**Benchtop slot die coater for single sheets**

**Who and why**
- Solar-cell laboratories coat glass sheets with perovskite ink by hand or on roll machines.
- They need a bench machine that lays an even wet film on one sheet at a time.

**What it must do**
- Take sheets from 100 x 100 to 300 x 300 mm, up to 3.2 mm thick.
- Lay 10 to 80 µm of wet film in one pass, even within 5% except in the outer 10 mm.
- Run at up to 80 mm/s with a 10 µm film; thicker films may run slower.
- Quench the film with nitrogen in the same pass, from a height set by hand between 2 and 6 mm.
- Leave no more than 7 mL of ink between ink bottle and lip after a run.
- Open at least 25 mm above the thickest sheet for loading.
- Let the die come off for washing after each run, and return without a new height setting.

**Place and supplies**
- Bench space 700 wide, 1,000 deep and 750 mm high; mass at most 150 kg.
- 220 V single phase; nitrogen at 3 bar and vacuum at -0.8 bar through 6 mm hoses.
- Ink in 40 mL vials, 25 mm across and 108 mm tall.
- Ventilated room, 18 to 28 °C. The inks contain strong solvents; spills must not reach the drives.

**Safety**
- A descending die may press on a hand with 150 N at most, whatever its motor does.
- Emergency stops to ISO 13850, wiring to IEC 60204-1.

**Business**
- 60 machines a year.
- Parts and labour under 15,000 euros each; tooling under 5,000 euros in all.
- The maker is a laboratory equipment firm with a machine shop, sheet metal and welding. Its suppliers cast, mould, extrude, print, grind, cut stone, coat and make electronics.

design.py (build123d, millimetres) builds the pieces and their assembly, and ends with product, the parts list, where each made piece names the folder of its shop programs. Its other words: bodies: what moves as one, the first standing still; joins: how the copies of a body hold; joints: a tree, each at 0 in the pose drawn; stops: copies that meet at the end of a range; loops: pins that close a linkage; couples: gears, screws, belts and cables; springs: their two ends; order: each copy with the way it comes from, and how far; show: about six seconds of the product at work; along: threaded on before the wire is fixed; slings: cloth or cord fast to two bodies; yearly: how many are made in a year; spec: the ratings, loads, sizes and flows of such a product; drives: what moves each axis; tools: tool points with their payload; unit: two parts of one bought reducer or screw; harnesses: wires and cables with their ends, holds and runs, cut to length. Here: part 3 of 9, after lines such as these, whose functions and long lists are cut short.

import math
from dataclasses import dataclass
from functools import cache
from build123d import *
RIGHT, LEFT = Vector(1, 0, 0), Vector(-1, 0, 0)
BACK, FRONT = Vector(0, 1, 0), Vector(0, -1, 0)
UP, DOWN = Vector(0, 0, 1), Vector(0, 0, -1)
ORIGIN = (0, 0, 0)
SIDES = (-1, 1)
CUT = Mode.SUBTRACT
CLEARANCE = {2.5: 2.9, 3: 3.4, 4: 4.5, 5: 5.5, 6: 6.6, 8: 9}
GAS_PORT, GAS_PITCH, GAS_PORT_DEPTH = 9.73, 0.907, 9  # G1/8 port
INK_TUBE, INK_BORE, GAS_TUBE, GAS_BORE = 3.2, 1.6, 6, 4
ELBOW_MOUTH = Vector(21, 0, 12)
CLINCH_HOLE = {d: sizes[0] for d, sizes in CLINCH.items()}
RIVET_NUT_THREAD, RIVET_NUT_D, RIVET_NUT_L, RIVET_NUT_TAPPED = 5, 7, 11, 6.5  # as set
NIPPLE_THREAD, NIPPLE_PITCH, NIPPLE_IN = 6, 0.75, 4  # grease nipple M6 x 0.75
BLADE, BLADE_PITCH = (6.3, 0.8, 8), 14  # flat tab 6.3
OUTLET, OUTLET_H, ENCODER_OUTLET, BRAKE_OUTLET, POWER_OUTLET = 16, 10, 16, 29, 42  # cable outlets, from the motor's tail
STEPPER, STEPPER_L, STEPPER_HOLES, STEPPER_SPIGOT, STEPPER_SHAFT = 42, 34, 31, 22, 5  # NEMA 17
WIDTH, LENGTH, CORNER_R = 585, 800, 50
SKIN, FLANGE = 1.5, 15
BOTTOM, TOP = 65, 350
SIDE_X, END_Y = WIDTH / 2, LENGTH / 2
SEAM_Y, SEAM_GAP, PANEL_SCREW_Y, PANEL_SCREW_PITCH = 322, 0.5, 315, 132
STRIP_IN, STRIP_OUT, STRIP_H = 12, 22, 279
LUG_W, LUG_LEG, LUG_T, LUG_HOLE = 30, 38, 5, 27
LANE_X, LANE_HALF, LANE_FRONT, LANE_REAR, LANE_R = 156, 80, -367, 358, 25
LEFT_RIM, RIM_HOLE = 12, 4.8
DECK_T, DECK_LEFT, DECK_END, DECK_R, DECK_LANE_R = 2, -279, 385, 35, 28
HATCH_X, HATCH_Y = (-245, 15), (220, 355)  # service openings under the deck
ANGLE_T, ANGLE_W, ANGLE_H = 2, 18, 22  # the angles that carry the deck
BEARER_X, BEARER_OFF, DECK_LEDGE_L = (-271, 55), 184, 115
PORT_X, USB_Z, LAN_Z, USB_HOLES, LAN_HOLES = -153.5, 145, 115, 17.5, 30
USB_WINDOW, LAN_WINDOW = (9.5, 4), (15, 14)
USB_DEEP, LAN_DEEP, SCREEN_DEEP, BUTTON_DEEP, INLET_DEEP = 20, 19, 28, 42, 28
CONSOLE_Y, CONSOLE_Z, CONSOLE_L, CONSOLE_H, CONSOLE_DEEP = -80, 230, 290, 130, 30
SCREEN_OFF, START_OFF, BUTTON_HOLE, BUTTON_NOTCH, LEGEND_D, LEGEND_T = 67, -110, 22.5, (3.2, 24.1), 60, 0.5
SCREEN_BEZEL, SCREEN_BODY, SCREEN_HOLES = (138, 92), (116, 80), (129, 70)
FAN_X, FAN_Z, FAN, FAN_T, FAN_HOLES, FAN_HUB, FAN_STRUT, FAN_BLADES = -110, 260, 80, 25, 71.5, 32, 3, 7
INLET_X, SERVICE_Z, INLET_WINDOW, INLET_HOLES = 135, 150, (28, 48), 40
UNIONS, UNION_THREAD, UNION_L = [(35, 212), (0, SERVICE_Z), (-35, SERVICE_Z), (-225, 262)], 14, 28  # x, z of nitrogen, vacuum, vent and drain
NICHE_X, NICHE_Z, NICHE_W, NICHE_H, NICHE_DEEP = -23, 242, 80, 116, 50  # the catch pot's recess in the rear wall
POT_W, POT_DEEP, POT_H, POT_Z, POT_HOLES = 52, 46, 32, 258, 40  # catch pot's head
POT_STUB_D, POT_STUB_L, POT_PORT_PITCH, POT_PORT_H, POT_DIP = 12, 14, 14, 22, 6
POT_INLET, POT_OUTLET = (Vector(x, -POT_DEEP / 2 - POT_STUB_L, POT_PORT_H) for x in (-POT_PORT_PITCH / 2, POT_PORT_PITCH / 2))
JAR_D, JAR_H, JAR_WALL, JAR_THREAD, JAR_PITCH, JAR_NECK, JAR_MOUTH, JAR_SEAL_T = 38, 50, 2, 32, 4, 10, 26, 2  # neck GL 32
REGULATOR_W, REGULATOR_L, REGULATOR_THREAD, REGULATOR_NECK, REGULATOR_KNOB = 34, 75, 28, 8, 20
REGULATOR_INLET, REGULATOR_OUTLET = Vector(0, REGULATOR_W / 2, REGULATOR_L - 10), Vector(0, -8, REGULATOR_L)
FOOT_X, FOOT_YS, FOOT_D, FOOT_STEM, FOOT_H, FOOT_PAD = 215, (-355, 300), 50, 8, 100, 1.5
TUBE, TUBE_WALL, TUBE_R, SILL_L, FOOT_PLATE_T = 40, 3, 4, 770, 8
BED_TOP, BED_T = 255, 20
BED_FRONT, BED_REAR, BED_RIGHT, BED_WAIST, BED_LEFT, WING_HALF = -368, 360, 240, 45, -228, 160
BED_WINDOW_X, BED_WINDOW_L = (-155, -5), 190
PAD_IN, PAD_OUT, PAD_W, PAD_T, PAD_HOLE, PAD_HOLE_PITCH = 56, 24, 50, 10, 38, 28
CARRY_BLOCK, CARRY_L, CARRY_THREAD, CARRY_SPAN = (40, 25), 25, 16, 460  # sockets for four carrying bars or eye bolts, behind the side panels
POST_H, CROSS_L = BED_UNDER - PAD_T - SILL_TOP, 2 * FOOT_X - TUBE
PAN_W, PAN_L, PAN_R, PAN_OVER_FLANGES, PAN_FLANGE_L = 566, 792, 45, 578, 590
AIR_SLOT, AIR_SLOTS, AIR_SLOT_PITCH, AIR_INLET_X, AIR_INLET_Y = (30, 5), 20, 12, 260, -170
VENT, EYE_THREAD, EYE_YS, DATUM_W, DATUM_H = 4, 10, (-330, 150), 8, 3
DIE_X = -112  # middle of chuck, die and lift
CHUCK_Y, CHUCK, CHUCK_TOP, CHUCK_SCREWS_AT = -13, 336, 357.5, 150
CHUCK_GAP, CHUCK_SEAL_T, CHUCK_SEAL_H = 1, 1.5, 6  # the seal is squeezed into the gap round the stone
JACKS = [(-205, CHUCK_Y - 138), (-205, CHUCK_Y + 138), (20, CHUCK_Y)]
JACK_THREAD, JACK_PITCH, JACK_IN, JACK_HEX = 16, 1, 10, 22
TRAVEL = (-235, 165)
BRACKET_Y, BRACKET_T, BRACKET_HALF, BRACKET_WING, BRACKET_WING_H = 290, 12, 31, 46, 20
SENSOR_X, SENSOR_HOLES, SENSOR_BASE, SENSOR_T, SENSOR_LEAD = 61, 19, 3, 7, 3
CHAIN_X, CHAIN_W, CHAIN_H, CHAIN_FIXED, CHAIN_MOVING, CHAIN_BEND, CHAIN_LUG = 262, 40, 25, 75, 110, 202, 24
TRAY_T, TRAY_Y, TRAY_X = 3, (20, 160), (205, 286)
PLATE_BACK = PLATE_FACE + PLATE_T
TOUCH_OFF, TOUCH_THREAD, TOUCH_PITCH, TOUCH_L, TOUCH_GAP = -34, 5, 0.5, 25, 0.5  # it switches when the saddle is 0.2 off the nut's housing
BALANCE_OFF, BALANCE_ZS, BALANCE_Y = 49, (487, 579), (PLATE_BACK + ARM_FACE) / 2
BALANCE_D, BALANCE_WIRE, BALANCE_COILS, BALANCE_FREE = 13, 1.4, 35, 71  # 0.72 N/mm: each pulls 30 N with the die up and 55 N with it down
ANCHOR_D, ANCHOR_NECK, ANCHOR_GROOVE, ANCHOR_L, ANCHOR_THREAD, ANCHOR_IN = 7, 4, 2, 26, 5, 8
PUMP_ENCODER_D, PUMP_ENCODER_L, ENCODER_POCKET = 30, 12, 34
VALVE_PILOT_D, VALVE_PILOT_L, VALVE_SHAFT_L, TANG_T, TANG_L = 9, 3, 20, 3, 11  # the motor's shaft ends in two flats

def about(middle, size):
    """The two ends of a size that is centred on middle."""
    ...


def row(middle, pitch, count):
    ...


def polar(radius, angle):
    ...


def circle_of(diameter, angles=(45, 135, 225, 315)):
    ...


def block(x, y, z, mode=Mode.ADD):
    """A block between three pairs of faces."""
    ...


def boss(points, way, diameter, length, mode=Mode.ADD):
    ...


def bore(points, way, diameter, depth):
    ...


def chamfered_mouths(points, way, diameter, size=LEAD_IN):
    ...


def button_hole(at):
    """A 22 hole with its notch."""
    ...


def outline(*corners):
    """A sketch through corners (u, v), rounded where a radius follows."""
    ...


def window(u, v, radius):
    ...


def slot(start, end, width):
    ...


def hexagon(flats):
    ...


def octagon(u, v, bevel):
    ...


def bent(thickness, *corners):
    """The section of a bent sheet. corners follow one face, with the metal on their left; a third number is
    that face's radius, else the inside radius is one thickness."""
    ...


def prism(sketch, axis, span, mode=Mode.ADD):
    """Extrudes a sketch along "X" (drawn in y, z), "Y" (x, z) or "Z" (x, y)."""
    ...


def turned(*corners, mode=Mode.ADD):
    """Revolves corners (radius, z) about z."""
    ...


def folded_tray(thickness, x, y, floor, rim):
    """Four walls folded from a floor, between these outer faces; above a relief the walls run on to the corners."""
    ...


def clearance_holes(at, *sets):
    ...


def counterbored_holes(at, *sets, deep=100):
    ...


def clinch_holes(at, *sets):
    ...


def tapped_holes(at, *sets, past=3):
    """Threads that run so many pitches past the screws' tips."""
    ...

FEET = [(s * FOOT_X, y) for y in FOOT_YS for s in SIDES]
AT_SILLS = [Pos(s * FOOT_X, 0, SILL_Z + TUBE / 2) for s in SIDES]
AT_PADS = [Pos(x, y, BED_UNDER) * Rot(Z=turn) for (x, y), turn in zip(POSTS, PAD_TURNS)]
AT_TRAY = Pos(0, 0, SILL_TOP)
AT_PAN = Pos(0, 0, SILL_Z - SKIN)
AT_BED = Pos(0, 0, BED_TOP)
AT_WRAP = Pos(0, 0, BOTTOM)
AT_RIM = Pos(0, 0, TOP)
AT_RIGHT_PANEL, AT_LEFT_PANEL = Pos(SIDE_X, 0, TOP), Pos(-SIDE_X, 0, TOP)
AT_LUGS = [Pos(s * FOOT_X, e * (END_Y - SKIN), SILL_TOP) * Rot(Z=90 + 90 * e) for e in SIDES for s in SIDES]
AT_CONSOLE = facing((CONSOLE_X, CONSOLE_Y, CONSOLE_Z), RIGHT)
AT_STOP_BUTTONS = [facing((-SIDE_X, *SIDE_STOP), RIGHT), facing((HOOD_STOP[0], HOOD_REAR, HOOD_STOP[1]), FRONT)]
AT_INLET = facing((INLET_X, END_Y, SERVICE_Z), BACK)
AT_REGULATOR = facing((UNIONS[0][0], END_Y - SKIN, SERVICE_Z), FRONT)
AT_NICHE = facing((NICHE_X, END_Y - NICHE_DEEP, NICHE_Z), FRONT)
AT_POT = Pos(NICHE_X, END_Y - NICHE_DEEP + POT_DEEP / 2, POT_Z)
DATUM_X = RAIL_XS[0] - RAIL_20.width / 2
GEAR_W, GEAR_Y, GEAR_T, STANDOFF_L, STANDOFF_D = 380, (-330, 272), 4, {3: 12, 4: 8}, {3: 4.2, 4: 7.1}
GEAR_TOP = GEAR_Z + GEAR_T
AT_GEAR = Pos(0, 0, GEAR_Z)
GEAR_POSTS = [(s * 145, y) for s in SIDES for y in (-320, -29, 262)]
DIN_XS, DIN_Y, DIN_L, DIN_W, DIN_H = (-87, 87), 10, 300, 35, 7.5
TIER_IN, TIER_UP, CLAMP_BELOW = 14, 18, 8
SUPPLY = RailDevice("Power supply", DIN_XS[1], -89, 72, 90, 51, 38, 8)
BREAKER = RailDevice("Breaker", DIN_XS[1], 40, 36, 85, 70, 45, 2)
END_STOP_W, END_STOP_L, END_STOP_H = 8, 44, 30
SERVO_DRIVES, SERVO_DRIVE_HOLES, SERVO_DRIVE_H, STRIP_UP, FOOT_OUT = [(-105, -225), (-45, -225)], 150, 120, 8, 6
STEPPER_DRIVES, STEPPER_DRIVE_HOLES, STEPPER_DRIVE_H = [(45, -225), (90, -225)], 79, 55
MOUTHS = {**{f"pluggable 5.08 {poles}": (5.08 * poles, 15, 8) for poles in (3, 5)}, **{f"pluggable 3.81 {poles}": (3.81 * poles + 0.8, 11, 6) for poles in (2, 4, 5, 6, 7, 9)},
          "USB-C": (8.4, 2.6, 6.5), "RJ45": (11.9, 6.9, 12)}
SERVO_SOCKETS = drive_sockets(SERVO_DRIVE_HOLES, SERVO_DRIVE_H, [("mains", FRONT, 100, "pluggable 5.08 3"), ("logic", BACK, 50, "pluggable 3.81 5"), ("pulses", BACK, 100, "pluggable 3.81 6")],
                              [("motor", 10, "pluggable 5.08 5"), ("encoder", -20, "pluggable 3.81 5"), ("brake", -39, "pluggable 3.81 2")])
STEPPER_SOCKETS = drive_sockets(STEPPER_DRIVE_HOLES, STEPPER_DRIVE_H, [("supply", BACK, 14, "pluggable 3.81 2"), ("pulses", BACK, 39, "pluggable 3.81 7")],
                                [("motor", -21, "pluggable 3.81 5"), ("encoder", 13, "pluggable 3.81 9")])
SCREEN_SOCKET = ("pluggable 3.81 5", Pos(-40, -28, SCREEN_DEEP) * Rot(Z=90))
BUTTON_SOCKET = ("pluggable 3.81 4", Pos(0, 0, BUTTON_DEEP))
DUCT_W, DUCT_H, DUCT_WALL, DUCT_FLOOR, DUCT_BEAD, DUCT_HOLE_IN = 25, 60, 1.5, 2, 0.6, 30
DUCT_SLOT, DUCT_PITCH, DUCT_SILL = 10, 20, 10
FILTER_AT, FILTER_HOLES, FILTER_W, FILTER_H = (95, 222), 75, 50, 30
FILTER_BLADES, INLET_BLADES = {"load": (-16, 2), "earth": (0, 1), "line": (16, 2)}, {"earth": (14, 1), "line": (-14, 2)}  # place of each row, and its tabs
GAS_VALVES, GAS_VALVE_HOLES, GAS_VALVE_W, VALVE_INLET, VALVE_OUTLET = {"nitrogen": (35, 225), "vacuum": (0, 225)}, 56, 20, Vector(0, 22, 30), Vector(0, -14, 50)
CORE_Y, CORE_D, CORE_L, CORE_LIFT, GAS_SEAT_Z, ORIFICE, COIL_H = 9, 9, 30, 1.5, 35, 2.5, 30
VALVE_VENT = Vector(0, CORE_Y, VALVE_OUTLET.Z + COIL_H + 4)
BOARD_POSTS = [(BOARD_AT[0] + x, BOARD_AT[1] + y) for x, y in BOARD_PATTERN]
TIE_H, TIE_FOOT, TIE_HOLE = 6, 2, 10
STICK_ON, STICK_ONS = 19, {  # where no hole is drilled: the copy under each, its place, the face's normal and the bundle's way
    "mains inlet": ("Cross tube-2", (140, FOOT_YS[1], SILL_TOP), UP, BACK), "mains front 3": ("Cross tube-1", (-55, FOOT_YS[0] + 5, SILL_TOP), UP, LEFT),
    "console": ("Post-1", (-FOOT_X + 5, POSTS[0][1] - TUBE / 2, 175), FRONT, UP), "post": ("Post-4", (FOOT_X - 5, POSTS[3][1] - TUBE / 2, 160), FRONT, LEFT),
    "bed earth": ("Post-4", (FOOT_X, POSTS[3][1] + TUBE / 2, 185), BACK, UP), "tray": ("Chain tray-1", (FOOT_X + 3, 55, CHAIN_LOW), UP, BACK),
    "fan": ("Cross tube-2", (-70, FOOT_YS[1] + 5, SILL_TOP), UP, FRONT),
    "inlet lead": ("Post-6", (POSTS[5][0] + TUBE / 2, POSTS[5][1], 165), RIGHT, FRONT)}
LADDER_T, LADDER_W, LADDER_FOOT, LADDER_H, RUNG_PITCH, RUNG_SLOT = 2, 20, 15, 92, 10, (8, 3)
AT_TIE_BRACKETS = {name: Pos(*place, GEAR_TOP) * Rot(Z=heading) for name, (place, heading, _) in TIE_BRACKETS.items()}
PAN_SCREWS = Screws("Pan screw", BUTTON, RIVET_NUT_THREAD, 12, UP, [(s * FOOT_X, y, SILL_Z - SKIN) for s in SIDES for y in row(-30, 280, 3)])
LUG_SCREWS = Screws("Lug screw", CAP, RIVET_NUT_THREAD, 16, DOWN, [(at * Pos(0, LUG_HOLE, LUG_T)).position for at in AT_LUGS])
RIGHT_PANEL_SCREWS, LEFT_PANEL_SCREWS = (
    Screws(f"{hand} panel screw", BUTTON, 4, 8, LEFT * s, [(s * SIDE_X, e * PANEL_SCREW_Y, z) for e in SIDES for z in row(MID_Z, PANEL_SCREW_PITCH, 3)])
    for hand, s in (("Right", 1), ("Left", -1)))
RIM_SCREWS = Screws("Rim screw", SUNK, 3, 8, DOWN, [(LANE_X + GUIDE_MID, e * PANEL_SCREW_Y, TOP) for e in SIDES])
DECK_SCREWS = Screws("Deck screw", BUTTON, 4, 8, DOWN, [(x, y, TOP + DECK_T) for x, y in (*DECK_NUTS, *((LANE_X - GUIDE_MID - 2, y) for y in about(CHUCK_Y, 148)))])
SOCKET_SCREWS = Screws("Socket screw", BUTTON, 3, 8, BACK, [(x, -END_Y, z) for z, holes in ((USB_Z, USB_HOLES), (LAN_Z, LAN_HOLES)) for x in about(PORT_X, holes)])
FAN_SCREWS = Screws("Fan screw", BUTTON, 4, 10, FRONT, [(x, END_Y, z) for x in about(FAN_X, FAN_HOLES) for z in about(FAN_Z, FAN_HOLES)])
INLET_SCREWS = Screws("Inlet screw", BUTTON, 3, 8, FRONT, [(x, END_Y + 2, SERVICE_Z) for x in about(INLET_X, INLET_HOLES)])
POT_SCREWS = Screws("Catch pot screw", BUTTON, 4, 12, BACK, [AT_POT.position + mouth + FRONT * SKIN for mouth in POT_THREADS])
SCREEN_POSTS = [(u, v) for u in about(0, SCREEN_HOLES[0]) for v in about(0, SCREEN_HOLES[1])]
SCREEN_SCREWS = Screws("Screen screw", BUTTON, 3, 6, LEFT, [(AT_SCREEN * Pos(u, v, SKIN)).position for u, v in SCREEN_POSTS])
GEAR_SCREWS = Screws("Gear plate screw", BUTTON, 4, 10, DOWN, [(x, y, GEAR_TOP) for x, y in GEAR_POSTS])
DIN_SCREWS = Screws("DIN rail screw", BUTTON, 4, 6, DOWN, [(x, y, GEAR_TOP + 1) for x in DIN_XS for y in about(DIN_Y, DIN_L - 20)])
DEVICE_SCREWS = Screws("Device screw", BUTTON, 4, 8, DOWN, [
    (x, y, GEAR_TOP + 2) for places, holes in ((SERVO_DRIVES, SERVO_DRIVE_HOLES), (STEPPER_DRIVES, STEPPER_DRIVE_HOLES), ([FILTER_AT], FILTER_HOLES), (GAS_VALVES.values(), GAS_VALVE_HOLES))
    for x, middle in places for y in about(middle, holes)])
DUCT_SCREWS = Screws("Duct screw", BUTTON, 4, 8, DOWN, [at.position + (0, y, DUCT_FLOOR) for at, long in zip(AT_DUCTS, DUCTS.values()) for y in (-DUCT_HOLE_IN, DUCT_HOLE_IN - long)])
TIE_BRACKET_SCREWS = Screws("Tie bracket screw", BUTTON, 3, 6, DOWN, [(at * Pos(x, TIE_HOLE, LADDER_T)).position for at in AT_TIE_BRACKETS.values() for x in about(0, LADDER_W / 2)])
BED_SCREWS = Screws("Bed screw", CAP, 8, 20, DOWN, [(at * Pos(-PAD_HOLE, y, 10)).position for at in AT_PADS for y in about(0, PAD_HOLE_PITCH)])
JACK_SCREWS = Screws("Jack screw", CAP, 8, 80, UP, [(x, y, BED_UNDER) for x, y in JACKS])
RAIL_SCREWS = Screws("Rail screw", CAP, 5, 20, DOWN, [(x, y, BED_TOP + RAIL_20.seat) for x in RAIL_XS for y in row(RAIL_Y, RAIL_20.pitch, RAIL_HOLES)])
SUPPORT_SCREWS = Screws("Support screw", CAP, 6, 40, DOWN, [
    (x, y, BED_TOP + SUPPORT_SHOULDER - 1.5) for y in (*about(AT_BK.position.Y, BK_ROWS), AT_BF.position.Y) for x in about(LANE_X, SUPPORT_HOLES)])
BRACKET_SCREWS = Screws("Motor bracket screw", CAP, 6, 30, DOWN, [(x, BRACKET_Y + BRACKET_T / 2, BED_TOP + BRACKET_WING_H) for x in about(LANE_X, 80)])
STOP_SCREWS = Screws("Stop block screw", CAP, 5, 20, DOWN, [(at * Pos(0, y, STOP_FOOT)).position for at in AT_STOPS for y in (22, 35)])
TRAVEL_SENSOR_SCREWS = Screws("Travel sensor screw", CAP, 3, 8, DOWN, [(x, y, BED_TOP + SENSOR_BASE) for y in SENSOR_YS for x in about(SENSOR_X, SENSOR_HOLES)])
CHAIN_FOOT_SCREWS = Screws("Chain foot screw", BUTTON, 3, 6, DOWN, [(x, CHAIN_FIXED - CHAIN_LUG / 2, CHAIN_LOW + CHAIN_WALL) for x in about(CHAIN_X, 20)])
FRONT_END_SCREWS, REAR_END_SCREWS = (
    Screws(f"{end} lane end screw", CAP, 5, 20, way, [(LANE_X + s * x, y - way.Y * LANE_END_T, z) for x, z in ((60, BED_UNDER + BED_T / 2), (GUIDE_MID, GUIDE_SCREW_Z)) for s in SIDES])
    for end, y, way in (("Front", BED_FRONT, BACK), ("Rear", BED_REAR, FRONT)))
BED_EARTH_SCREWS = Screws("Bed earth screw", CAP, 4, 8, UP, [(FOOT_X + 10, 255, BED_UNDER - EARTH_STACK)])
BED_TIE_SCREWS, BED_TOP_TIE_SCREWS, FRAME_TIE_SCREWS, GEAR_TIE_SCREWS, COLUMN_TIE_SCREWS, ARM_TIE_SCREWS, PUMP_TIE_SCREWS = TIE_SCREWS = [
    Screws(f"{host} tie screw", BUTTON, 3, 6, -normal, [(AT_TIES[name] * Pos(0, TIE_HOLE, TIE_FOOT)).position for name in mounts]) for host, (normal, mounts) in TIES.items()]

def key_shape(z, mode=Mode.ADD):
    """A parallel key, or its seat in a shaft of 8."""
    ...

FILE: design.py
@cache
def make_sleeve(inside, outside, length):
    """A standoff, washer, bearing ring or ball bush."""
    with BuildPart() as sleeve:
        boss([ORIGIN], UP, outside, length)
        bore([ORIGIN], UP, inside, length)
    return sleeve.part


@cache
def make_pin(d, length):
    with BuildPart() as pin:
        boss([ORIGIN], UP, d, length)
        chamfer(pin.edges().filter_by(GeomType.CIRCLE), d / 10)
    return pin.part


@cache
def make_coil_spring(wire, outside, turns, length):
    """As fitted, with its ends ground."""
    with BuildPart() as spring:
        with BuildLine():
            coils = Helix(length / turns, length - wire / 2, (outside - wire) / 2, center=(0, 0, wire / 4))
        with BuildSketch(Plane(origin=coils @ 0, z_dir=coils % 0)):
            Circle(wire / 2)
        sweep(path=coils, is_frenet=True)
        block(about(0, 2 * outside), about(0, 2 * outside), (0, length), Mode.INTERSECT)
    return spring.part


@cache
def make_balance_spring():
    """Extension spring as fitted, from the middle of one anchor to that of the other; each eye is five eighths of a turn."""
    r, span = (BALANCE_D - BALANCE_WIRE) / 2, BALANCE_ZS[1] - BALANCE_ZS[0]
    eye = r - (BALANCE_WIRE + ANCHOR_NECK) / 2
    start = eye + r + BALANCE_WIRE
    with BuildPart() as spring:
        with BuildLine() as wire:
            coils = Helix((span - 2 * start) / BALANCE_COILS, span - 2 * start, r, center=(0, 0, start))
            for end, z, s in ((0, eye, -1), (1, span - eye, 1)):
                joined = Vector(r, 0, z)
                Spline(coils @ end, joined, tangents=[(coils % end) * s, UP * s], tangent_scalars=[2, 1])
                ThreePointArc(joined, (0, 0, z + s * r), (-r * math.sqrt(0.5), 0, z - s * r * math.sqrt(0.5)))
        path = wire.wire()
        with BuildSketch(Plane(origin=path @ 0, z_dir=path % 0)):
            Circle(BALANCE_WIRE / 2)
        sweep(path=path)
    return spring.part


@cache
def make_spring_anchor():
    r, groove = ANCHOR_D / 2, about(BALANCE_Y - PLATE_BACK, ANCHOR_GROOVE)
    with BuildPart() as anchor:
        turned((0, -ANCHOR_IN), (ANCHOR_THREAD / 2, -ANCHOR_IN), (ANCHOR_THREAD / 2, 0), (r, 0), (r, groove[0]), *((ANCHOR_NECK / 2, z) for z in groove),
               (r, groove[1]), (r, ANCHOR_L, 0.5), (0, ANCHOR_L))
        prism(hexagon(ANCHOR_D + 1), "Z", (0, 5))
    return anchor.part


def make_touch_sensor():
    with BuildPart() as sensor:
        boss([ORIGIN], UP, TOUCH_THREAD, TOUCH_L)
    return sensor.part


def make_o_ring(inside, cord):
    with BuildPart() as ring:
        Torus((inside + cord) / 2, cord / 2)
    return ring.part


def rail_section(guide, play=0):
    half, top, waist = guide.width / 2 + play, guide.height + play, 0.33 * guide.width + play
    if guide.width < 20:
        waist = half - 0.09 * guide.width
    side = [(half, 0), (half, 0.3 * guide.height), (waist, 0.45 * guide.height), (waist, 0.6 * guide.height), (half, 0.75 * guide.height), (half, top)]
    return outline(*side, *((-u, v) for u, v in side[::-1]))


@cache
def make_rail(guide, length, holes):
    with BuildPart() as rail:
        prism(rail_section(guide), "Y", about(0, length))
        with Locations(*[(0, y, guide.height) for y in row(0, guide.pitch, holes)]):
            CounterBoreHole(guide.hole / 2, guide.bore / 2, guide.height - guide.seat)
    return rail.part


def block_holes(guide):
    return [(x, y, guide.top) for x in about(0, guide.across) for y in about(0, guide.along)]


@cache
def make_ball_block(guide, nipple=None):
    with BuildPart() as body:
        block(about(0, guide.block_width), about(0, 0.68 * guide.block_length), (guide.under, guide.top))
        block(about(0, guide.block_width - 1), about(0, guide.block_length), (guide.under, guide.top - 0.5))  # return caps and wipers
        prism(rail_section(guide, 0.05), "Y", about(0, guide.block_length), CUT)
        bore(block_holes(guide), DOWN, guide.thread, guide.deep)
        if nipple:
            bore([nipple], FRONT, NIPPLE_THREAD, NIPPLE_IN + 2)
    return body.part


def make_servo(servo, *more_outlets):
    half = servo.size / 2
    with BuildPart() as case:
        prism(window((-half, half), (-half, half), 3), "Z", (-servo.length, 0))
        for u, v in circle_of(servo.circle):
            inner = abs(u) - servo.hole
            prism(window(sorted((math.copysign(inner, u), 2 * u)), sorted((math.copysign(inner, v), 2 * v)), servo.hole - 1), "Z", (-servo.length, -servo.flange), CUT)
        for outlet in (ENCODER_OUTLET, POWER_OUTLET, *more_outlets):
            block(about(0, OUTLET), (half, half + OUTLET_H), about(outlet - servo.length, OUTLET))
        boss([ORIGIN], UP, servo.spigot, servo.spigot_h)
        bore([(u, v, 0) for u, v in circle_of(servo.circle)], DOWN, servo.hole, servo.flange)
        bore([(0, 0, -20)], UP, servo.shaft + 0.06, 30)
    return case.part


def make_motor_shaft(d, length, flat=0, key=None, tang=0):
    with BuildPart() as shaft:
        boss([(0, 0, -20)], UP, d, 20 + length)
        if flat:
            block(about(0, d), (-d, 0.5 - d / 2), (length - flat, length), CUT)
        if tang:
            for s in SIDES:
                block(about(0, d), (s * TANG_T / 2, s * d), (length - tang, length), CUT)
        if key:
            key_shape(key, CUT)
    return shaft.part


STEPPER_PATTERN = [(x, y, 0) for x in about(0, STEPPER_HOLES) for y in about(0, STEPPER_HOLES)]


def make_stepper(shaft, length, cap=0):
    with BuildPart() as case:
        prism(octagon(about(0, STEPPER), about(0, STEPPER), 4), "Z", (-length, 0))
        boss([ORIGIN], UP, STEPPER_SPIGOT, 2)
        if cap:
            boss([(0, 0, -length)], DOWN, PUMP_ENCODER_D, cap)
        bore(STEPPER_PATTERN, DOWN, 3, 4.5)
        bore([(0, 0, -20)], UP, shaft + 0.06, 30)
    return case.part


@cache
def make_slot_sensor():
    with BuildPart() as sensor:
        prism(window(about(0, 25.5), about(0, SENSOR_T), 2), "Z", (0, SENSOR_BASE))
        block(about(0, 13), about(0, SENSOR_T), (0, 15))
        block(about(0, 5), about(0, SENSOR_T), (6, 15), CUT)
        bore([(x, 0, 0) for x in about(0, SENSOR_HOLES)], UP, 3.2, SENSOR_BASE)
    return sensor.part

@cache
def make_gas_elbow():
    """Swivel elbow, G1/8 to push-in 6."""
    with BuildPart() as elbow:
        boss([ORIGIN], DOWN, GAS_PORT, 6)
        prism(hexagon(13), "Z", (0, 5))
        turned((0, 5), (5.5, 5), (5.5, 19, 3), (0, 19))
        boss([ELBOW_MOUTH], LEFT, 10, ELBOW_MOUTH.X)
        bore([(0, 0, -6)], UP, GAS_BORE + 0.5, 20.5)
        bore([ELBOW_MOUTH], LEFT, GAS_BORE, ELBOW_MOUTH.X)
        bore([ELBOW_MOUTH], LEFT, GAS_TUBE, 15)
    return elbow.part


# ================================================================ frame
def square_tube(axis, span):
    prism(window(about(0, TUBE), about(0, TUBE), TUBE_R), axis, span)
    prism(window(about(0, TUBE - 2 * TUBE_WALL), about(0, TUBE - 2 * TUBE_WALL), TUBE_R - TUBE_WALL), axis, span, CUT)


@cache
def make_sill():
    with BuildPart() as sill:
        square_tube("Y", about(0, SILL_L))
        bore([(0, y, 0) for y in FOOT_YS], DOWN, FOOT_STEM + 2, TUBE)
        for screws in (PAN_SCREWS, LUG_SCREWS):
            mouths = [Vector(0, seat.Y) - screws.way * TUBE / 2 for seat in screws.seen_from(AT_SILLS[1])[0] if abs(seat.X) < TUBE]
            bore(mouths, screws.way, RIVET_NUT_D, TUBE_WALL)
            chamfered_mouths(mouths, screws.way, RIVET_NUT_D)
        tapped_holes(AT_SILLS[1], FRAME_TIE_SCREWS)
    return sill.part


@cache
def make_sill_plug():
    head, deep, inside = 2, 8, TUBE - 2 * TUBE_WALL
    with BuildPart() as end:
        prism(window(about(0, TUBE), about(0, TUBE), TUBE_R), "Z", (0, head))
        prism(window(about(0, inside), about(0, inside), TUBE_R - TUBE_WALL), "Z", (-deep, 0))
        block(about(0, inside - 2 * head), about(0, inside - 2 * head), (-deep, 0), CUT)
    return end.part


@cache
def make_cross_tube():
    with BuildPart() as tube:
        square_tube("X", about(0, CROSS_L))
        bore([ORIGIN], DOWN, VENT, TUBE)  # vent for welding
    return tube.part


@cache
def make_post():
    with BuildPart() as post:
        square_tube("Z", (0, POST_H))
        bore([(0, 0, POST_H / 2)], BACK, VENT, TUBE)  # vent for welding
    return post.part


@cache
def make_post_pad():
    with BuildPart() as pad:
        prism(window((-PAD_IN, PAD_OUT), about(0, PAD_W), 4), "Z", (-PAD_T, 0))
        tapped_holes(AT_PADS[2], BED_SCREWS)
    return pad.part


@cache
def make_foot_plate():
    with BuildPart() as plate:
        prism(window(about(0, TUBE - 2 * TUBE_R), about(0, TUBE), 3), "Z", (0, FOOT_PLATE_T))
        bore([ORIGIN], UP, FOOT_STEM, FOOT_PLATE_T)
    return plate.part


@cache
def make_carry_block():
    with BuildPart() as socket:
        block(about(0, CARRY_BLOCK[0]), about(0, CARRY_BLOCK[1]), (0, CARRY_L))
        Hole(CARRY_THREAD / 2)
    return socket.part


def make_chain_tray():
    """The chain's lower run lies on it; the tail passes the rear post."""
    tail, beside = CHAIN_BEND + TRAVEL[1] / 2 + 10, CHAIN_X - CHAIN_W / 2
    with BuildPart() as tray:
        prism(outline((TRAY_X[0], TRAY_Y[0], 3), (TRAY_X[1], TRAY_Y[0], 3), (TRAY_X[1], tail, 3), (beside, tail, 3), (beside, TRAY_Y[1], 3), (TRAY_X[0], TRAY_Y[1], 3)), "Z", (0, TRAY_T))
        tapped_holes(AT_TRAY, CHAIN_FOOT_SCREWS, FRAME_TIE_SCREWS)
    return tray.part


@cache
def make_foot():
    rim, cone, hex_top = 8, 20, 27
    with BuildPart() as foot:
        turned((0, FOOT_PAD), (FOOT_D / 2, FOOT_PAD), (FOOT_D / 2, rim, 2), (9, cone, 2), (FOOT_STEM / 2, cone), (FOOT_STEM / 2, FOOT_H), (0, FOOT_H))
        prism(hexagon(13), "Z", (cone, hex_top))
    return foot.part


@cache
def make_foot_pad():
    with BuildPart() as pad:
        boss([ORIGIN], UP, FOOT_D - 2, FOOT_PAD)
    return pad.part


def make_bed():
    """Ground plate that carries rails and chuck alike."""
    wing, notch = about(CHUCK_Y, 2 * WING_HALF), about(LANE_X, 2 * BRACKET_HALF + 2)
    with BuildPart() as bed:
        prism(outline((BED_WAIST, BED_FRONT, 5), (BED_RIGHT, BED_FRONT, 5), (BED_RIGHT, BED_REAR, 5),
                      (notch[1], BED_REAR), (notch[1], BRACKET_Y - 8, 8), (notch[0], BRACKET_Y - 8, 8), (notch[0], BED_REAR),
                      (BED_WAIST, BED_REAR, 5), (BED_WAIST, wing[1], 20), (BED_LEFT, wing[1], 10), (BED_LEFT, wing[0], 10), (BED_WAIST, wing[0], 20)), "Z", (-BED_T, 0))
        prism(window(BED_WINDOW_X, about(CHUCK_Y, BED_WINDOW_L), 25), "Z", (-BED_T, 0), CUT)  # passes the vacuum hose, and takes a sling
        block((DATUM_X - DATUM_W, DATUM_X), (BED_FRONT, BED_REAR), (0, DATUM_H))  # shoulder for the first rail
        bore([(LANE_X, y, 0) for y in EYE_YS], DOWN, EYE_THREAD, BED_T)  # for eye bolts, to set the bare bed on the frame
        bore([(x, y, 0) for x, y in JACKS], DOWN, JACK_THREAD, JACK_IN + 4)
        clearance_holes(AT_BED, JACK_SCREWS)
        counterbored_holes(AT_BED, BED_SCREWS)
        tapped_holes(AT_BED, RAIL_SCREWS, SUPPORT_SCREWS, BRACKET_SCREWS, STOP_SCREWS, TRAVEL_SENSOR_SCREWS, FRONT_END_SCREWS, REAR_END_SCREWS,
                     BED_TIE_SCREWS, BED_TOP_TIE_SCREWS, BED_EARTH_SCREWS)
    return bed.part


# ================================================================ cabinet
def make_floor_pan():
    left, right = about(0, PAN_OVER_FLANGES)
    with BuildPart() as pan:
        prism(window(about(0, PAN_W), about(0, PAN_L), PAN_R), "Z", (0, SKIN))
        prism(bent(SKIN, (left, FLANGE), (left, 0), (right, 0), (right, FLANGE)), "Y", about(0, PAN_FLANGE_L))
        with BuildSketch():
            with Locations(*FEET):
                RectangleRounded(TUBE + 4, TUBE + 12, TUBE_R)
            with Locations(*[(s * AIR_INLET_X, AIR_INLET_Y) for s in SIDES]), GridLocations(0, AIR_SLOT_PITCH, 1, AIR_SLOTS):
                SlotOverall(*AIR_SLOT)
        extrude(amount=SKIN, mode=CUT)
        bore([(x, y, 0) for x, y in GEAR_POSTS], UP, STANDOFF_D[4], SKIN)
        clearance_holes(AT_PAN, PAN_SCREWS)
    return pan.part


def wrap_wall(end):
    """An end wall with its two rolled corners; end is -1 at the front and 1 at the rear."""
    corners = [(SIDE_X, SEAM_Y), (SIDE_X, END_Y, CORNER_R), (-SIDE_X, END_Y, CORNER_R), (-SIDE_X, SEAM_Y)]
    prism(bent(SKIN, *[(end * c[0], end * c[1], *c[2:]) for c in corners]), "Z", (0, TOP - SKIN - BOTTOM))


def make_front_wrap():
    with BuildPart() as wrap:
        wrap_wall(-1)
        for z, (wide, high), radius in ((USB_Z, USB_WINDOW, 1.5), (LAN_Z, LAN_WINDOW, 0.5)):
            prism(window(about(PORT_X, wide), about(z - BOTTOM, high), radius), "Y", (-END_Y, SKIN - END_Y), CUT)
        clearance_holes(AT_WRAP, SOCKET_SCREWS)
    return wrap.part


def make_rear_wrap():
    through = (END_Y - SKIN, END_Y)
    with BuildPart() as wrap:
        wrap_wall(1)
        for v in row(0, 9, 8):  # fan grille
            reach = math.sqrt((FAN / 2 - 4) ** 2 - v ** 2)
            prism(slot((FAN_X - reach, FAN_Z - BOTTOM + v), (FAN_X + reach, FAN_Z - BOTTOM + v), 5), "Y", through, CUT)
        prism(window(about(INLET_X, INLET_WINDOW[0]), about(SERVICE_Z - BOTTOM, INLET_WINDOW[1]), 1), "Y", through, CUT)
        prism(window(about(NICHE_X, NICHE_W), about(NICHE_Z - BOTTOM, NICHE_H), 4), "Y", through, CUT)
        bore([(x, END_Y, z - BOTTOM) for x, z in UNIONS], FRONT, UNION_THREAD + 0.5, SKIN)
        bore([AT_REGULATOR.position - AT_WRAP.position], BACK, REGULATOR_THREAD + 0.5, SKIN)
        clearance_holes(AT_WRAP, FAN_SCREWS)
        clinch_holes(AT_WRAP, INLET_SCREWS)
    return wrap.part


def top_plate(end, lane_end, lane_radius):
    """The top of an end cap: rim, end of the lane, and the seat of the deck."""
    lane, chuck, left = about(LANE_X, 2 * LANE_HALF), CHUCK_Y + end * (CHUCK / 2 + CHUCK_GAP), LEFT_RIM - SIDE_X
    prism(outline((-SIDE_X, end * SEAM_Y), (-SIDE_X, end * END_Y, CORNER_R), (SIDE_X, end * END_Y, CORNER_R), (SIDE_X, end * SEAM_Y),
                  (lane[1], end * SEAM_Y), (lane[1], lane_end, lane_radius), (lane[0] - 1, lane_end, 1), (lane[0] - 1, chuck), (left, chuck), (left, end * SEAM_Y)), "Z", (-SKIN, 0))
    prism(window(HATCH_X, sorted(end * y for y in HATCH_Y), 15), "Z", (-SKIN, 0), CUT)
    clinch_holes(AT_RIM, DECK_SCREWS)


def make_front_top():
    with BuildPart() as top:
        top_plate(-1, LANE_FRONT, LANE_R)
    return top.part


def make_rear_top():
    with BuildPart() as top:
        top_plate(1, LANE_REAR, 1)
    return top.part


def deck_angle(length):
    """One leg lies under a top plate; the other hangs down at x = 0."""
    prism(bent(ANGLE_T, (ANGLE_W, 0), (0, 0), (0, -ANGLE_H)), "Y", about(0, length))


@cache
def make_deck_bearer():
    """Stiffens a top plate's edge along the chuck, from the left panel's ledge to the bellows guide."""
    with BuildPart() as bearer:
        deck_angle(BEARER_X[1] - BEARER_X[0])
    return bearer.part


@cache
def make_deck_ledge():
    """On the left panel; a top plate's left edge rests on it."""
    with BuildPart() as ledge:
        deck_angle(DECK_LEDGE_L)
    return ledge.part


@cache
def make_seam_strip():
    with BuildPart() as strip:
        prism(window((-STRIP_IN, STRIP_OUT), about(0, STRIP_H), 2), "Z", (0, SKIN))
        bore([(0, v, 0) for v in row(0, PANEL_SCREW_PITCH, 3)], UP, CLINCH_HOLE[RIGHT_PANEL_SCREWS.d], SKIN)
    return strip.part


@cache
def make_cabinet_lug():
    with BuildPart() as lug:
        prism(bent(LUG_T, (0, LUG_LEG), (0, 0), (LUG_LEG, 0)), "X", about(0, LUG_W))
        clearance_holes(AT_LUGS[0], LUG_SCREWS)
    return lug.part


def make_right_panel():
    with BuildPart() as panel:
        prism(bent(SKIN, (-FLANGE, BOTTOM - TOP), (0, BOTTOM - TOP), (0, 0), (LANE_X + LANE_HALF - SIDE_X, 0)), "Y", about(0, 2 * (SEAM_Y - SEAM_GAP)))
        clearance_holes(AT_RIGHT_PANEL, RIGHT_PANEL_SCREWS, RIM_SCREWS)
        bore(*RIM_SCREWS.seen_from(AT_RIGHT_PANEL), RIM_HOLE, SKIN)  # leaves a land under the countersink
    return panel.part


def make_left_panel():
    with BuildPart() as panel:
        prism(bent(SKIN, (LEFT_RIM - SEAM_GAP, 0), (0, 0), (0, BOTTOM - TOP), (FLANGE, BOTTOM - TOP)), "Y", about(0, 2 * (SEAM_Y - SEAM_GAP)))
        prism(window(about(CONSOLE_Y, CONSOLE_L), about(CONSOLE_Z - TOP, CONSOLE_H), 4), "X", (0, SKIN), CUT)
        button_hole(AT_LEFT_PANEL.inverse() * AT_STOP_BUTTONS[0])
        clearance_holes(AT_LEFT_PANEL, LEFT_PANEL_SCREWS)
    return panel.part


def make_console_tray():
    """A recess in the left panel for screen and start button; its four walls are folded up from the floor."""
    with BuildPart() as tray:
        folded_tray(SKIN, about(0, CONSOLE_L + 2 * SKIN), about(0, CONSOLE_H + 2 * SKIN), SKIN, SKIN - CONSOLE_DEEP)
        prism(window(about(SCREEN_OFF, SCREEN_BODY[0] + 1), about(0, SCREEN_BODY[1] + 1), 1), "Z", (0, SKIN), CUT)
        button_hole(Pos(START_OFF, 0))
        clearance_holes(AT_CONSOLE, SCREEN_SCREWS)
    return tray.part


def make_pot_niche():
    """A recess in the rear wall, welded tight: the catch pot is seen and emptied from outside, and what it spills stays there."""
    with BuildPart() as niche:
        folded_tray(SKIN, about(0, NICHE_W + 2 * SKIN), about(0, NICHE_H + 2 * SKIN), SKIN, SKIN - NICHE_DEEP)
        prism(slot(*((port.X, POT_Z + port.Z - NICHE_Z) for port in (POT_INLET, POT_OUTLET)), POT_STUB_D + 1), "Z", (0, SKIN), CUT)
        clearance_holes(AT_NICHE, POT_SCREWS)
    return niche.part


def make_deck():
    lane, beside, chuck = LANE_X - LANE_HALF, DIE_X + CHUCK / 2 + CHUCK_GAP, about(CHUCK_Y, CHUCK + 2 * CHUCK_GAP)
    with BuildPart() as deck:
        prism(outline((DECK_LEFT, -DECK_END, DECK_R), (lane, -DECK_END, DECK_LANE_R), (lane, DECK_END, DECK_LANE_R), (DECK_LEFT, DECK_END, DECK_R),
                      (DECK_LEFT, chuck[1], 1), (beside, chuck[1], 1), (beside, chuck[0], 1), (DECK_LEFT, chuck[0], 1)), "Z", (0, DECK_T))
        clearance_holes(AT_RIM, DECK_SCREWS)
    return deck.part


def make_data_socket(holes, mouth, depth):
    with BuildPart() as socket:
        prism(slot((-holes / 2, 0), (holes / 2, 0), 8), "Z", (0, 8))
        block(about(0, mouth[0] + 3), about(0, mouth[1] + 5), (0, depth))
        prism(window(about(0, mouth[0] - 0.3), about(0, mouth[1] - 0.3), 1.5), "Z", (-SKIN, 0))  # flush with the wall
        prism(window(about(0, mouth[0] - 1), about(0, mouth[1] - 1), 1.2), "Z", (-SKIN, depth / 2), CUT)
        bore([(x, 0, 0) for x in about(0, holes)], UP, 3, 8)
    return socket.part


def make_touchscreen():
    with BuildPart() as screen:
        prism(window(about(0, SCREEN_BEZEL[0]), about(0, SCREEN_BEZEL[1]), 4), "Z", (-7, 0))
        block(about(0, SCREEN_BODY[0]), about(0, SCREEN_BODY[1]), (0, SCREEN_DEEP))
        block(about(0, 95), about(0, 54), (-7, -6), CUT)
        bore([(u, v, 0) for u, v in SCREEN_POSTS], DOWN, 3, 5)
        socket_mouths([SCREEN_SOCKET])
    return screen.part


@cache
def make_push_button(head, high, legend=0):  # 22 device
    with BuildPart() as button:
        turned((0, -high), (head / 2, -high, 2), (head / 2, -0.6 * high), (9, -0.6 * high), (9, -4), (14.5, -4), (14.5, -legend), (11, -legend),
               (11, 14), (10.4, 14), (10.4, BUTTON_DEEP), (0, BUTTON_DEEP))
        socket_mouths([BUTTON_SOCKET])
    return button.part


FAN_PATTERN = [(x, y, 0) for x in about(0, FAN_HOLES) for y in about(0, FAN_HOLES)]


def make_fan():
    with BuildPart() as fan:
        with BuildSketch():
            RectangleRounded(FAN, FAN, 4)
            Circle(FAN / 2 - 2, mode=CUT)
        extrude(amount=FAN_T)
        boss([ORIGIN], UP, FAN_HUB, FAN_STRUT)
        boss([ORIGIN], UP, FAN_HUB - 2 * FAN_STRUT, FAN_T - 2 * FAN_STRUT)  # stator
        with Locations((0, 0, FAN_STRUT / 2)), PolarLocations(FAN / 4, 4, 45):
            Box(FAN / 2, FAN_STRUT, FAN_STRUT)
        bore(FAN_PATTERN, UP, 4, FAN_T)
    return fan.part


def make_fan_rotor():
    gap, span = 0.1, FAN / 2 - FAN_HUB / 2 - 2
    with BuildPart() as rotor:
        turned((0, FAN_STRUT + 1), (FAN_HUB / 2, FAN_STRUT + 1), (FAN_HUB / 2, FAN_T - 1, 2), (0, FAN_T - 1))
        with Locations((0, 0, (FAN_T + FAN_STRUT) / 2)), PolarLocations((FAN_HUB + span) / 2 - 2, FAN_BLADES):
            Box(span, 1.2, 20, rotation=(40, 0, 0))
        bore([ORIGIN], UP, FAN_HUB - 2 * FAN_STRUT + gap, FAN_T - 2 * FAN_STRUT + gap)
    return rotor.part


def blades(rows, z):
    with Locations(*[(u, v, z) for v, count in rows.values() for u in row(0, BLADE_PITCH, count)]):
        Box(*BLADE)


def make_mains_inlet():  # IEC C14 with switch and fuse
    with BuildPart() as inlet:
        prism(octagon(about(0, 50), about(0, 58), 10), "Z", (0, 2))
        block(about(0, INLET_WINDOW[0] - 1), about(0, INLET_WINDOW[1] - 1), (-INLET_DEEP, 0))
        prism(octagon(about(0, 24.5), (4, 21), 2), "Z", (-16, 2), CUT)
        for u, v in ((-7, 14), (0, 10), (7, 14)):
            block(about(u, 2), about(v, 4), (-16, -2))
        block(about(0, 19), (-21, -9), (2, 4))
        blades(INLET_BLADES, -INLET_DEEP - BLADE[2] / 2)
        clearance_holes(AT_INLET, INLET_SCREWS)
    return inlet.part


@cache
def make_bulkhead_union():  # push-in 6
    with BuildPart() as union:
        prism(hexagon(17), "Z", (0, 4))
        boss([ORIGIN], DOWN, UNION_THREAD, UNION_L)
        turned((0, 4), (GAS_TUBE / 2, 4), (GAS_TUBE / 2, -11), (GAS_BORE / 2, -11), (GAS_BORE / 2, -13), (GAS_TUBE / 2, -13), (GAS_TUBE / 2, -UNION_L), (0, -UNION_L), mode=CUT)
    return union.part


def make_pot_head():
    """Ink drops from the inlet's spout into the jar; the air leaves through a PTFE membrane, which is left out."""
    seat = JAR_NECK + 0.85 * JAR_SEAL_T
    (left, right), (front, rear) = about(0, POT_W), about(0, POT_DEEP)
    with BuildPart() as head:
        prism(outline((left, front), (right, front), (right, rear, 12), (left, rear, 12)), "Z", (0, POT_H))
        bore([ORIGIN], UP, JAR_THREAD, seat)
        boss([(POT_INLET.X, 0, seat)], DOWN, GAS_BORE + 3, seat + POT_DIP)
        boss([POT_INLET, POT_OUTLET], BACK, POT_STUB_D, POT_STUB_L)
        for port in (POT_INLET, POT_OUTLET):
            bore([port], BACK, GAS_TUBE, POT_STUB_L)  # push-in 6
            bore([port], BACK, GAS_BORE, -port.Y)
            bore([(port.X, 0, -POT_DIP)], UP, GAS_BORE + 0.5, POT_DIP + port.Z + GAS_BORE)
        tapped_holes(AT_POT, POT_SCREWS)
    return head.part


def make_pot_jar():
    """Holds three syringes of ink under the spout, and unscrews by hand."""
    r, neck, mouth, shoulder = JAR_D / 2, JAR_THREAD / 2, JAR_MOUTH / 2, -2
    with BuildPart() as jar:
        turned((0, -JAR_H), (r, -JAR_H, 4), (r, shoulder - 3, 2), (neck, shoulder), (neck, JAR_NECK), (mouth, JAR_NECK), (mouth, shoulder),
               (r - JAR_WALL, shoulder - 4, 2), (r - JAR_WALL, JAR_WALL - JAR_H, 2), (0, JAR_WALL - JAR_H))
    return jar.part


def make_gas_regulator():
    """Sets the knife's flow; the gauge lies in the knob."""
    knob = REGULATOR_THREAD / 2 - 1
    with BuildPart() as regulator:
        prism(window(about(0, REGULATOR_W), about(0, REGULATOR_W), 3), "Z", (0, REGULATOR_L))
        boss([ORIGIN], DOWN, REGULATOR_THREAD, REGULATOR_NECK)
        turned((0, 1 - REGULATOR_KNOB), (knob - 2, 1 - REGULATOR_KNOB), (knob - 2, -REGULATOR_KNOB), (knob, -REGULATOR_KNOB, 1), (knob, 0), (0, 0))
        bore([(*polar(knob + 0.3, a), -REGULATOR_KNOB) for a in range(10, 360, 20)], UP, 2, 10)  # grip
        for port, way in ((REGULATOR_INLET, FRONT), (REGULATOR_OUTLET, DOWN)):
            bore([port], way, GAS_TUBE, 12)
    return regulator.part


# ================================================================ electrical plate
def make_gear_plate():
    with BuildPart() as plate:
        prism(window(about(0, GEAR_W), GEAR_Y, 5), "Z", (0, GEAR_T))
        bore([(x, y, 0) for x, y in BOARD_POSTS], UP, STANDOFF_D[3], GEAR_T)
        clearance_holes(AT_GEAR, GEAR_SCREWS)
        tapped_holes(AT_GEAR, DIN_SCREWS, DEVICE_SCREWS, DUCT_SCREWS, TIE_BRACKET_SCREWS, GEAR_TIE_SCREWS)
    return plate.part


@cache
def make_din_rail():
    side = [(13.5, 0), (13.5, DIN_H - 1), (DIN_W / 2, DIN_H - 1), (DIN_W / 2, DIN_H), (12.5, DIN_H), (12.5, 1)]
    with BuildPart() as rail:
        prism(outline(*side, *((-u, v) for u, v in side[::-1])), "Y", about(0, DIN_L))
        clearance_holes(Pos(DIN_XS[0], DIN_Y, GEAR_TOP), DIN_SCREWS)
    return rail.part


def socket_mouths(sockets):
    for by, at in sockets:
        with Locations(at):
            Box(*MOUTHS[by], align=(Align.CENTER, Align.CENTER, Align.MAX), mode=CUT)


def on_din_rail(wide, *side):
    """A housing that clips on a DIN rail 35; side is half of its outline above the foot."""
    corners = [(DIN_W / 2, 0), (DIN_W / 2, -1), (DIN_W / 2 - 0.6, -1), (DIN_W / 2, -4), (side[0][0], -4), *side]
    prism(outline(*corners, *((-u, v) for u, v in corners[::-1])), "Y", about(0, wide))


def rail_housing(sizes):
    """Each shoulder has a row of push-in terminals; wire and release button face sideways, so no tool stands between device and bed."""
    half, tiers = sizes.long / 2, range(sizes.tiers)
    on_din_rail(sizes.wide, *((half - (tier + k) * TIER_IN, sizes.shoulder + tier * TIER_UP) for tier in tiers for k in (0, 1)), (half - sizes.tiers * TIER_IN, sizes.high))
    for way in (LEFT, RIGHT):
        clamps = [clamp for tier in tiers for clamp in sizes.clamps(way, tier)]
        bore([clamp + UP * (CLAMP_BELOW - 3) for clamp in clamps], -way, 3, 1)
        bore(clamps, -way, 3, 6)


def make_rail_device(sizes, sockets=()):
    with BuildPart() as device:
        rail_housing(sizes)
        socket_mouths(sockets)
    return device.part


def make_terminal_strip(sizes):
    with BuildPart() as strip:
        rail_housing(sizes)
        with Locations((0, 0, sizes.high)), GridLocations(0, sizes.wide / sizes.ways, 1, sizes.ways - 1):
            Box(sizes.long, 0.4, 2 * (sizes.high - sizes.shoulder + 2 * CLAMP_BELOW), mode=CUT)  # between the blocks
    return strip.part


def make_power_supply():
    with BuildPart() as supply:
        rail_housing(SUPPLY)
        with Locations(*[(x, 0, z) for x in about(0, SUPPLY.long) for z in row(SUPPLY.shoulder / 2 - 7, 7, 3)]):
            Box(4, SUPPLY.wide - 10, 3, mode=CUT)  # vents
    return supply.part


def make_breaker():
    with BuildPart() as breaker:
        rail_housing(BREAKER)
        prism(Pos(0, BREAKER.high) * outline((-6, 0), (6, 0), (14, 8, 1), (9, 11, 1)), "Y", about(0, BREAKER.wide - 4))  # toggle
    return breaker.part


@cache
def make_end_stop():
    with BuildPart() as stop:
        on_din_rail(END_STOP_W, (END_STOP_L / 2, END_STOP_H - 10), (END_STOP_L / 2 - 10, END_STOP_H))
    return stop.part


def flanged_case(wide, holes, high):
    """A case on a foot with two screw holes."""
    prism(window(about(0, wide), about(0, holes + 10), 2), "Z", (0, 2))
    block(about(0, wide), about(0, holes - 2 * FOOT_OUT), (0, high))
    bore([(0, y, 0) for y in about(0, holes)], UP, CLEARANCE[4], 2)


def drive_case(wide, holes, high, fins, sockets):
    long = holes - 2 * FOOT_OUT
    flanged_case(wide, holes, high)
    for z in row(high / 2, 10, fins):
        block((-wide / 2, 6 - wide / 2), about(0, long), about(z, 6), CUT)
    block(about(0, 20), about(0, long), (high, high + STRIP_UP))  # sockets
    socket_mouths(sockets.values())


@cache
def make_servo_drive():
    with BuildPart() as drive:
        drive_case(40, SERVO_DRIVE_HOLES, SERVO_DRIVE_H, 9, SERVO_SOCKETS)
    return drive.part


@cache
def make_stepper_drive():
    with BuildPart() as drive:
        drive_case(22, STEPPER_DRIVE_HOLES, STEPPER_DRIVE_H, 3, STEPPER_SOCKETS)
    return drive.part


def make_mains_filter():
    with BuildPart() as case:
        flanged_case(FILTER_W, FILTER_HOLES, FILTER_H)
    return case.part


def make_filter_terminals():
    with BuildPart() as terminals:
        block(about(0, 25), about(0, 44), (0, STRIP_UP))
        blades(FILTER_BLADES, STRIP_UP + BLADE[2] / 2)
    return terminals.part

@cache
def make_gas_valve_body():
    """The inlet leads to the orifice in the seat, and the chamber round the seat to the outlet."""
    wide, floor, passage = about(0, GAS_VALVE_W), GAS_SEAT_Z - 1.5, GAS_SEAT_Z + 2
    with BuildPart() as valve:
        prism(window(wide, about(0, GAS_VALVE_HOLES + 10), 2), "Z", (0, 2))
        block(wide, about(0, 2 * VALVE_INLET.Y), (0, VALVE_OUTLET.Z))
        bore([(0, CORE_Y, floor)], UP, CORE_D + 5, VALVE_OUTLET.Z)
        boss([(0, CORE_Y, floor)], UP, 2 * ORIFICE, GAS_SEAT_Z - floor)
        bore([(0, CORE_Y, VALVE_INLET.Z)], UP, ORIFICE, GAS_SEAT_Z)
        bore([(0, VALVE_OUTLET.Y, passage)], BACK, GAS_BORE - 0.5, CORE_Y - VALVE_OUTLET.Y)
        for port, way, reach in ((VALVE_INLET, FRONT, VALVE_INLET.Y - CORE_Y), (VALVE_OUTLET, DOWN, VALVE_OUTLET.Z - passage)):
            bore([port], way, GAS_TUBE, 6)
            bore([port], way, GAS_BORE, reach + GAS_BORE / 2)
        bore([(0, y, 0) for y in about(0, GAS_VALVE_HOLES)], UP, CLEARANCE[4], 2)
    return valve.part


@cache
def make_solenoid():
    """Coil and pole. The lifted core shuts the vent through the pole, which ends in a push-in port."""
    foot = VALVE_OUTLET.Z - GAS_SEAT_Z
    with BuildPart() as solenoid:
        prism(window(about(0, GAS_VALVE_W), about(0, 2 * (VALVE_INLET.Y - CORE_Y)), 3), "Z", (foot, foot + COIL_H))
        prism(hexagon(10), "Z", (foot + COIL_H, VALVE_VENT.Z - GAS_SEAT_Z))
        bore([ORIGIN], UP, CORE_D + 0.1, CORE_L + CORE_LIFT)
        for size, deep in ((ORIFICE, COIL_H), (GAS_TUBE, 6)):
            bore([(0, 0, VALVE_VENT.Z - GAS_SEAT_Z)], DOWN, size, deep)
    return solenoid.part


@cache
def make_solenoid_core():  # its spring is left out
    with BuildPart() as core:
        boss([ORIGIN], UP, CORE_D, CORE_L)
        bore([(x, 0, 0) for x in about(0, CORE_D)], UP, ORIFICE, CORE_L)  # flutes to the vent
    return core.part


def tie_bridge():
    """The bundle lies along x; the tie passes under the bridge."""
    block(about(0, 10), about(0, 6), (0, TIE_H))
    block(about(0, 5.5), about(0, 6), (TIE_FOOT, TIE_H - 2), CUT)


@cache
def make_tie_mount():
    with BuildPart() as mount:
        prism(window(about(0, 10), (-5, TIE_HOLE + 5), 2), "Z", (0, TIE_FOOT))
        tie_bridge()
        bore([(0, TIE_HOLE, 0)], UP, CLEARANCE[3], TIE_FOOT)
    return mount.part


@cache
def make_stick_on_mount():
    with BuildPart() as mount:
        prism(window(about(0, STICK_ON), about(0, STICK_ON), 2), "Z", (0, TIE_FOOT))
        tie_bridge()
    return mount.part


@cache
def make_tie_bracket():
    """Holds a bundle above the ducts: a tie passes round it and one of the rungs."""
    with BuildPart() as bracket:
        prism(bent(LADDER_T, (-LADDER_T, LADDER_H), (-LADDER_T, 0), (LADDER_FOOT, 0)), "X", about(0, LADDER_W))
        fillet(bracket.edges().filter_by(Axis.Y).group_by(Axis.Z)[-1], 3)
        with BuildSketch(Plane.XZ):
            with Locations((0, 6 * RUNG_PITCH)), GridLocations(0, RUNG_PITCH, 1, 6):
                SlotOverall(*RUNG_SLOT)
        extrude(amount=LADDER_T, mode=CUT)
        clearance_holes(AT_TIE_BRACKETS["gas"], TIE_BRACKET_SCREWS)
    return bracket.part


@cache
def make_duct(length):
    """The cover snaps over a bead on the fingers' tips."""
    half, tip = DUCT_W / 2, DUCT_H - DUCT_WALL
    side = [(half, 0), (half, tip), (half + DUCT_BEAD, tip), (half, DUCT_H), (half - DUCT_WALL, DUCT_H), (half - DUCT_WALL, DUCT_FLOOR)]
    with BuildPart() as duct:
        prism(outline(*side, *((-u, v) for u, v in side[::-1])), "Y", (-length, 0))
        with Locations((0, -length / 2, DUCT_H)), GridLocations(0, DUCT_PITCH, 1, length // DUCT_PITCH - 1):
            Box(2 * DUCT_W, DUCT_SLOT, 2 * (DUCT_H - DUCT_SILL), mode=CUT)
        bore([(0, y, 0) for y in (-DUCT_HOLE_IN, DUCT_HOLE_IN - length)], UP, CLEARANCE[DUCT_SCREWS.d], DUCT_FLOOR)
    return duct.part


@cache
def make_duct_cover(length):
    half, tip, top = DUCT_W / 2, DUCT_H - DUCT_WALL, DUCT_H + DUCT_WALL
    skirt = half + DUCT_BEAD
    side = [(skirt, DUCT_H), (skirt, tip), (half, tip), (skirt, tip - 2), (skirt + 1, tip - 2), (skirt + 1, top, 1)]
    with BuildPart() as cover:
        prism(outline(*side, *((-c[0], *c[1:]) for c in side[::-1])), "Y", (-length, 0))
    return cover.part
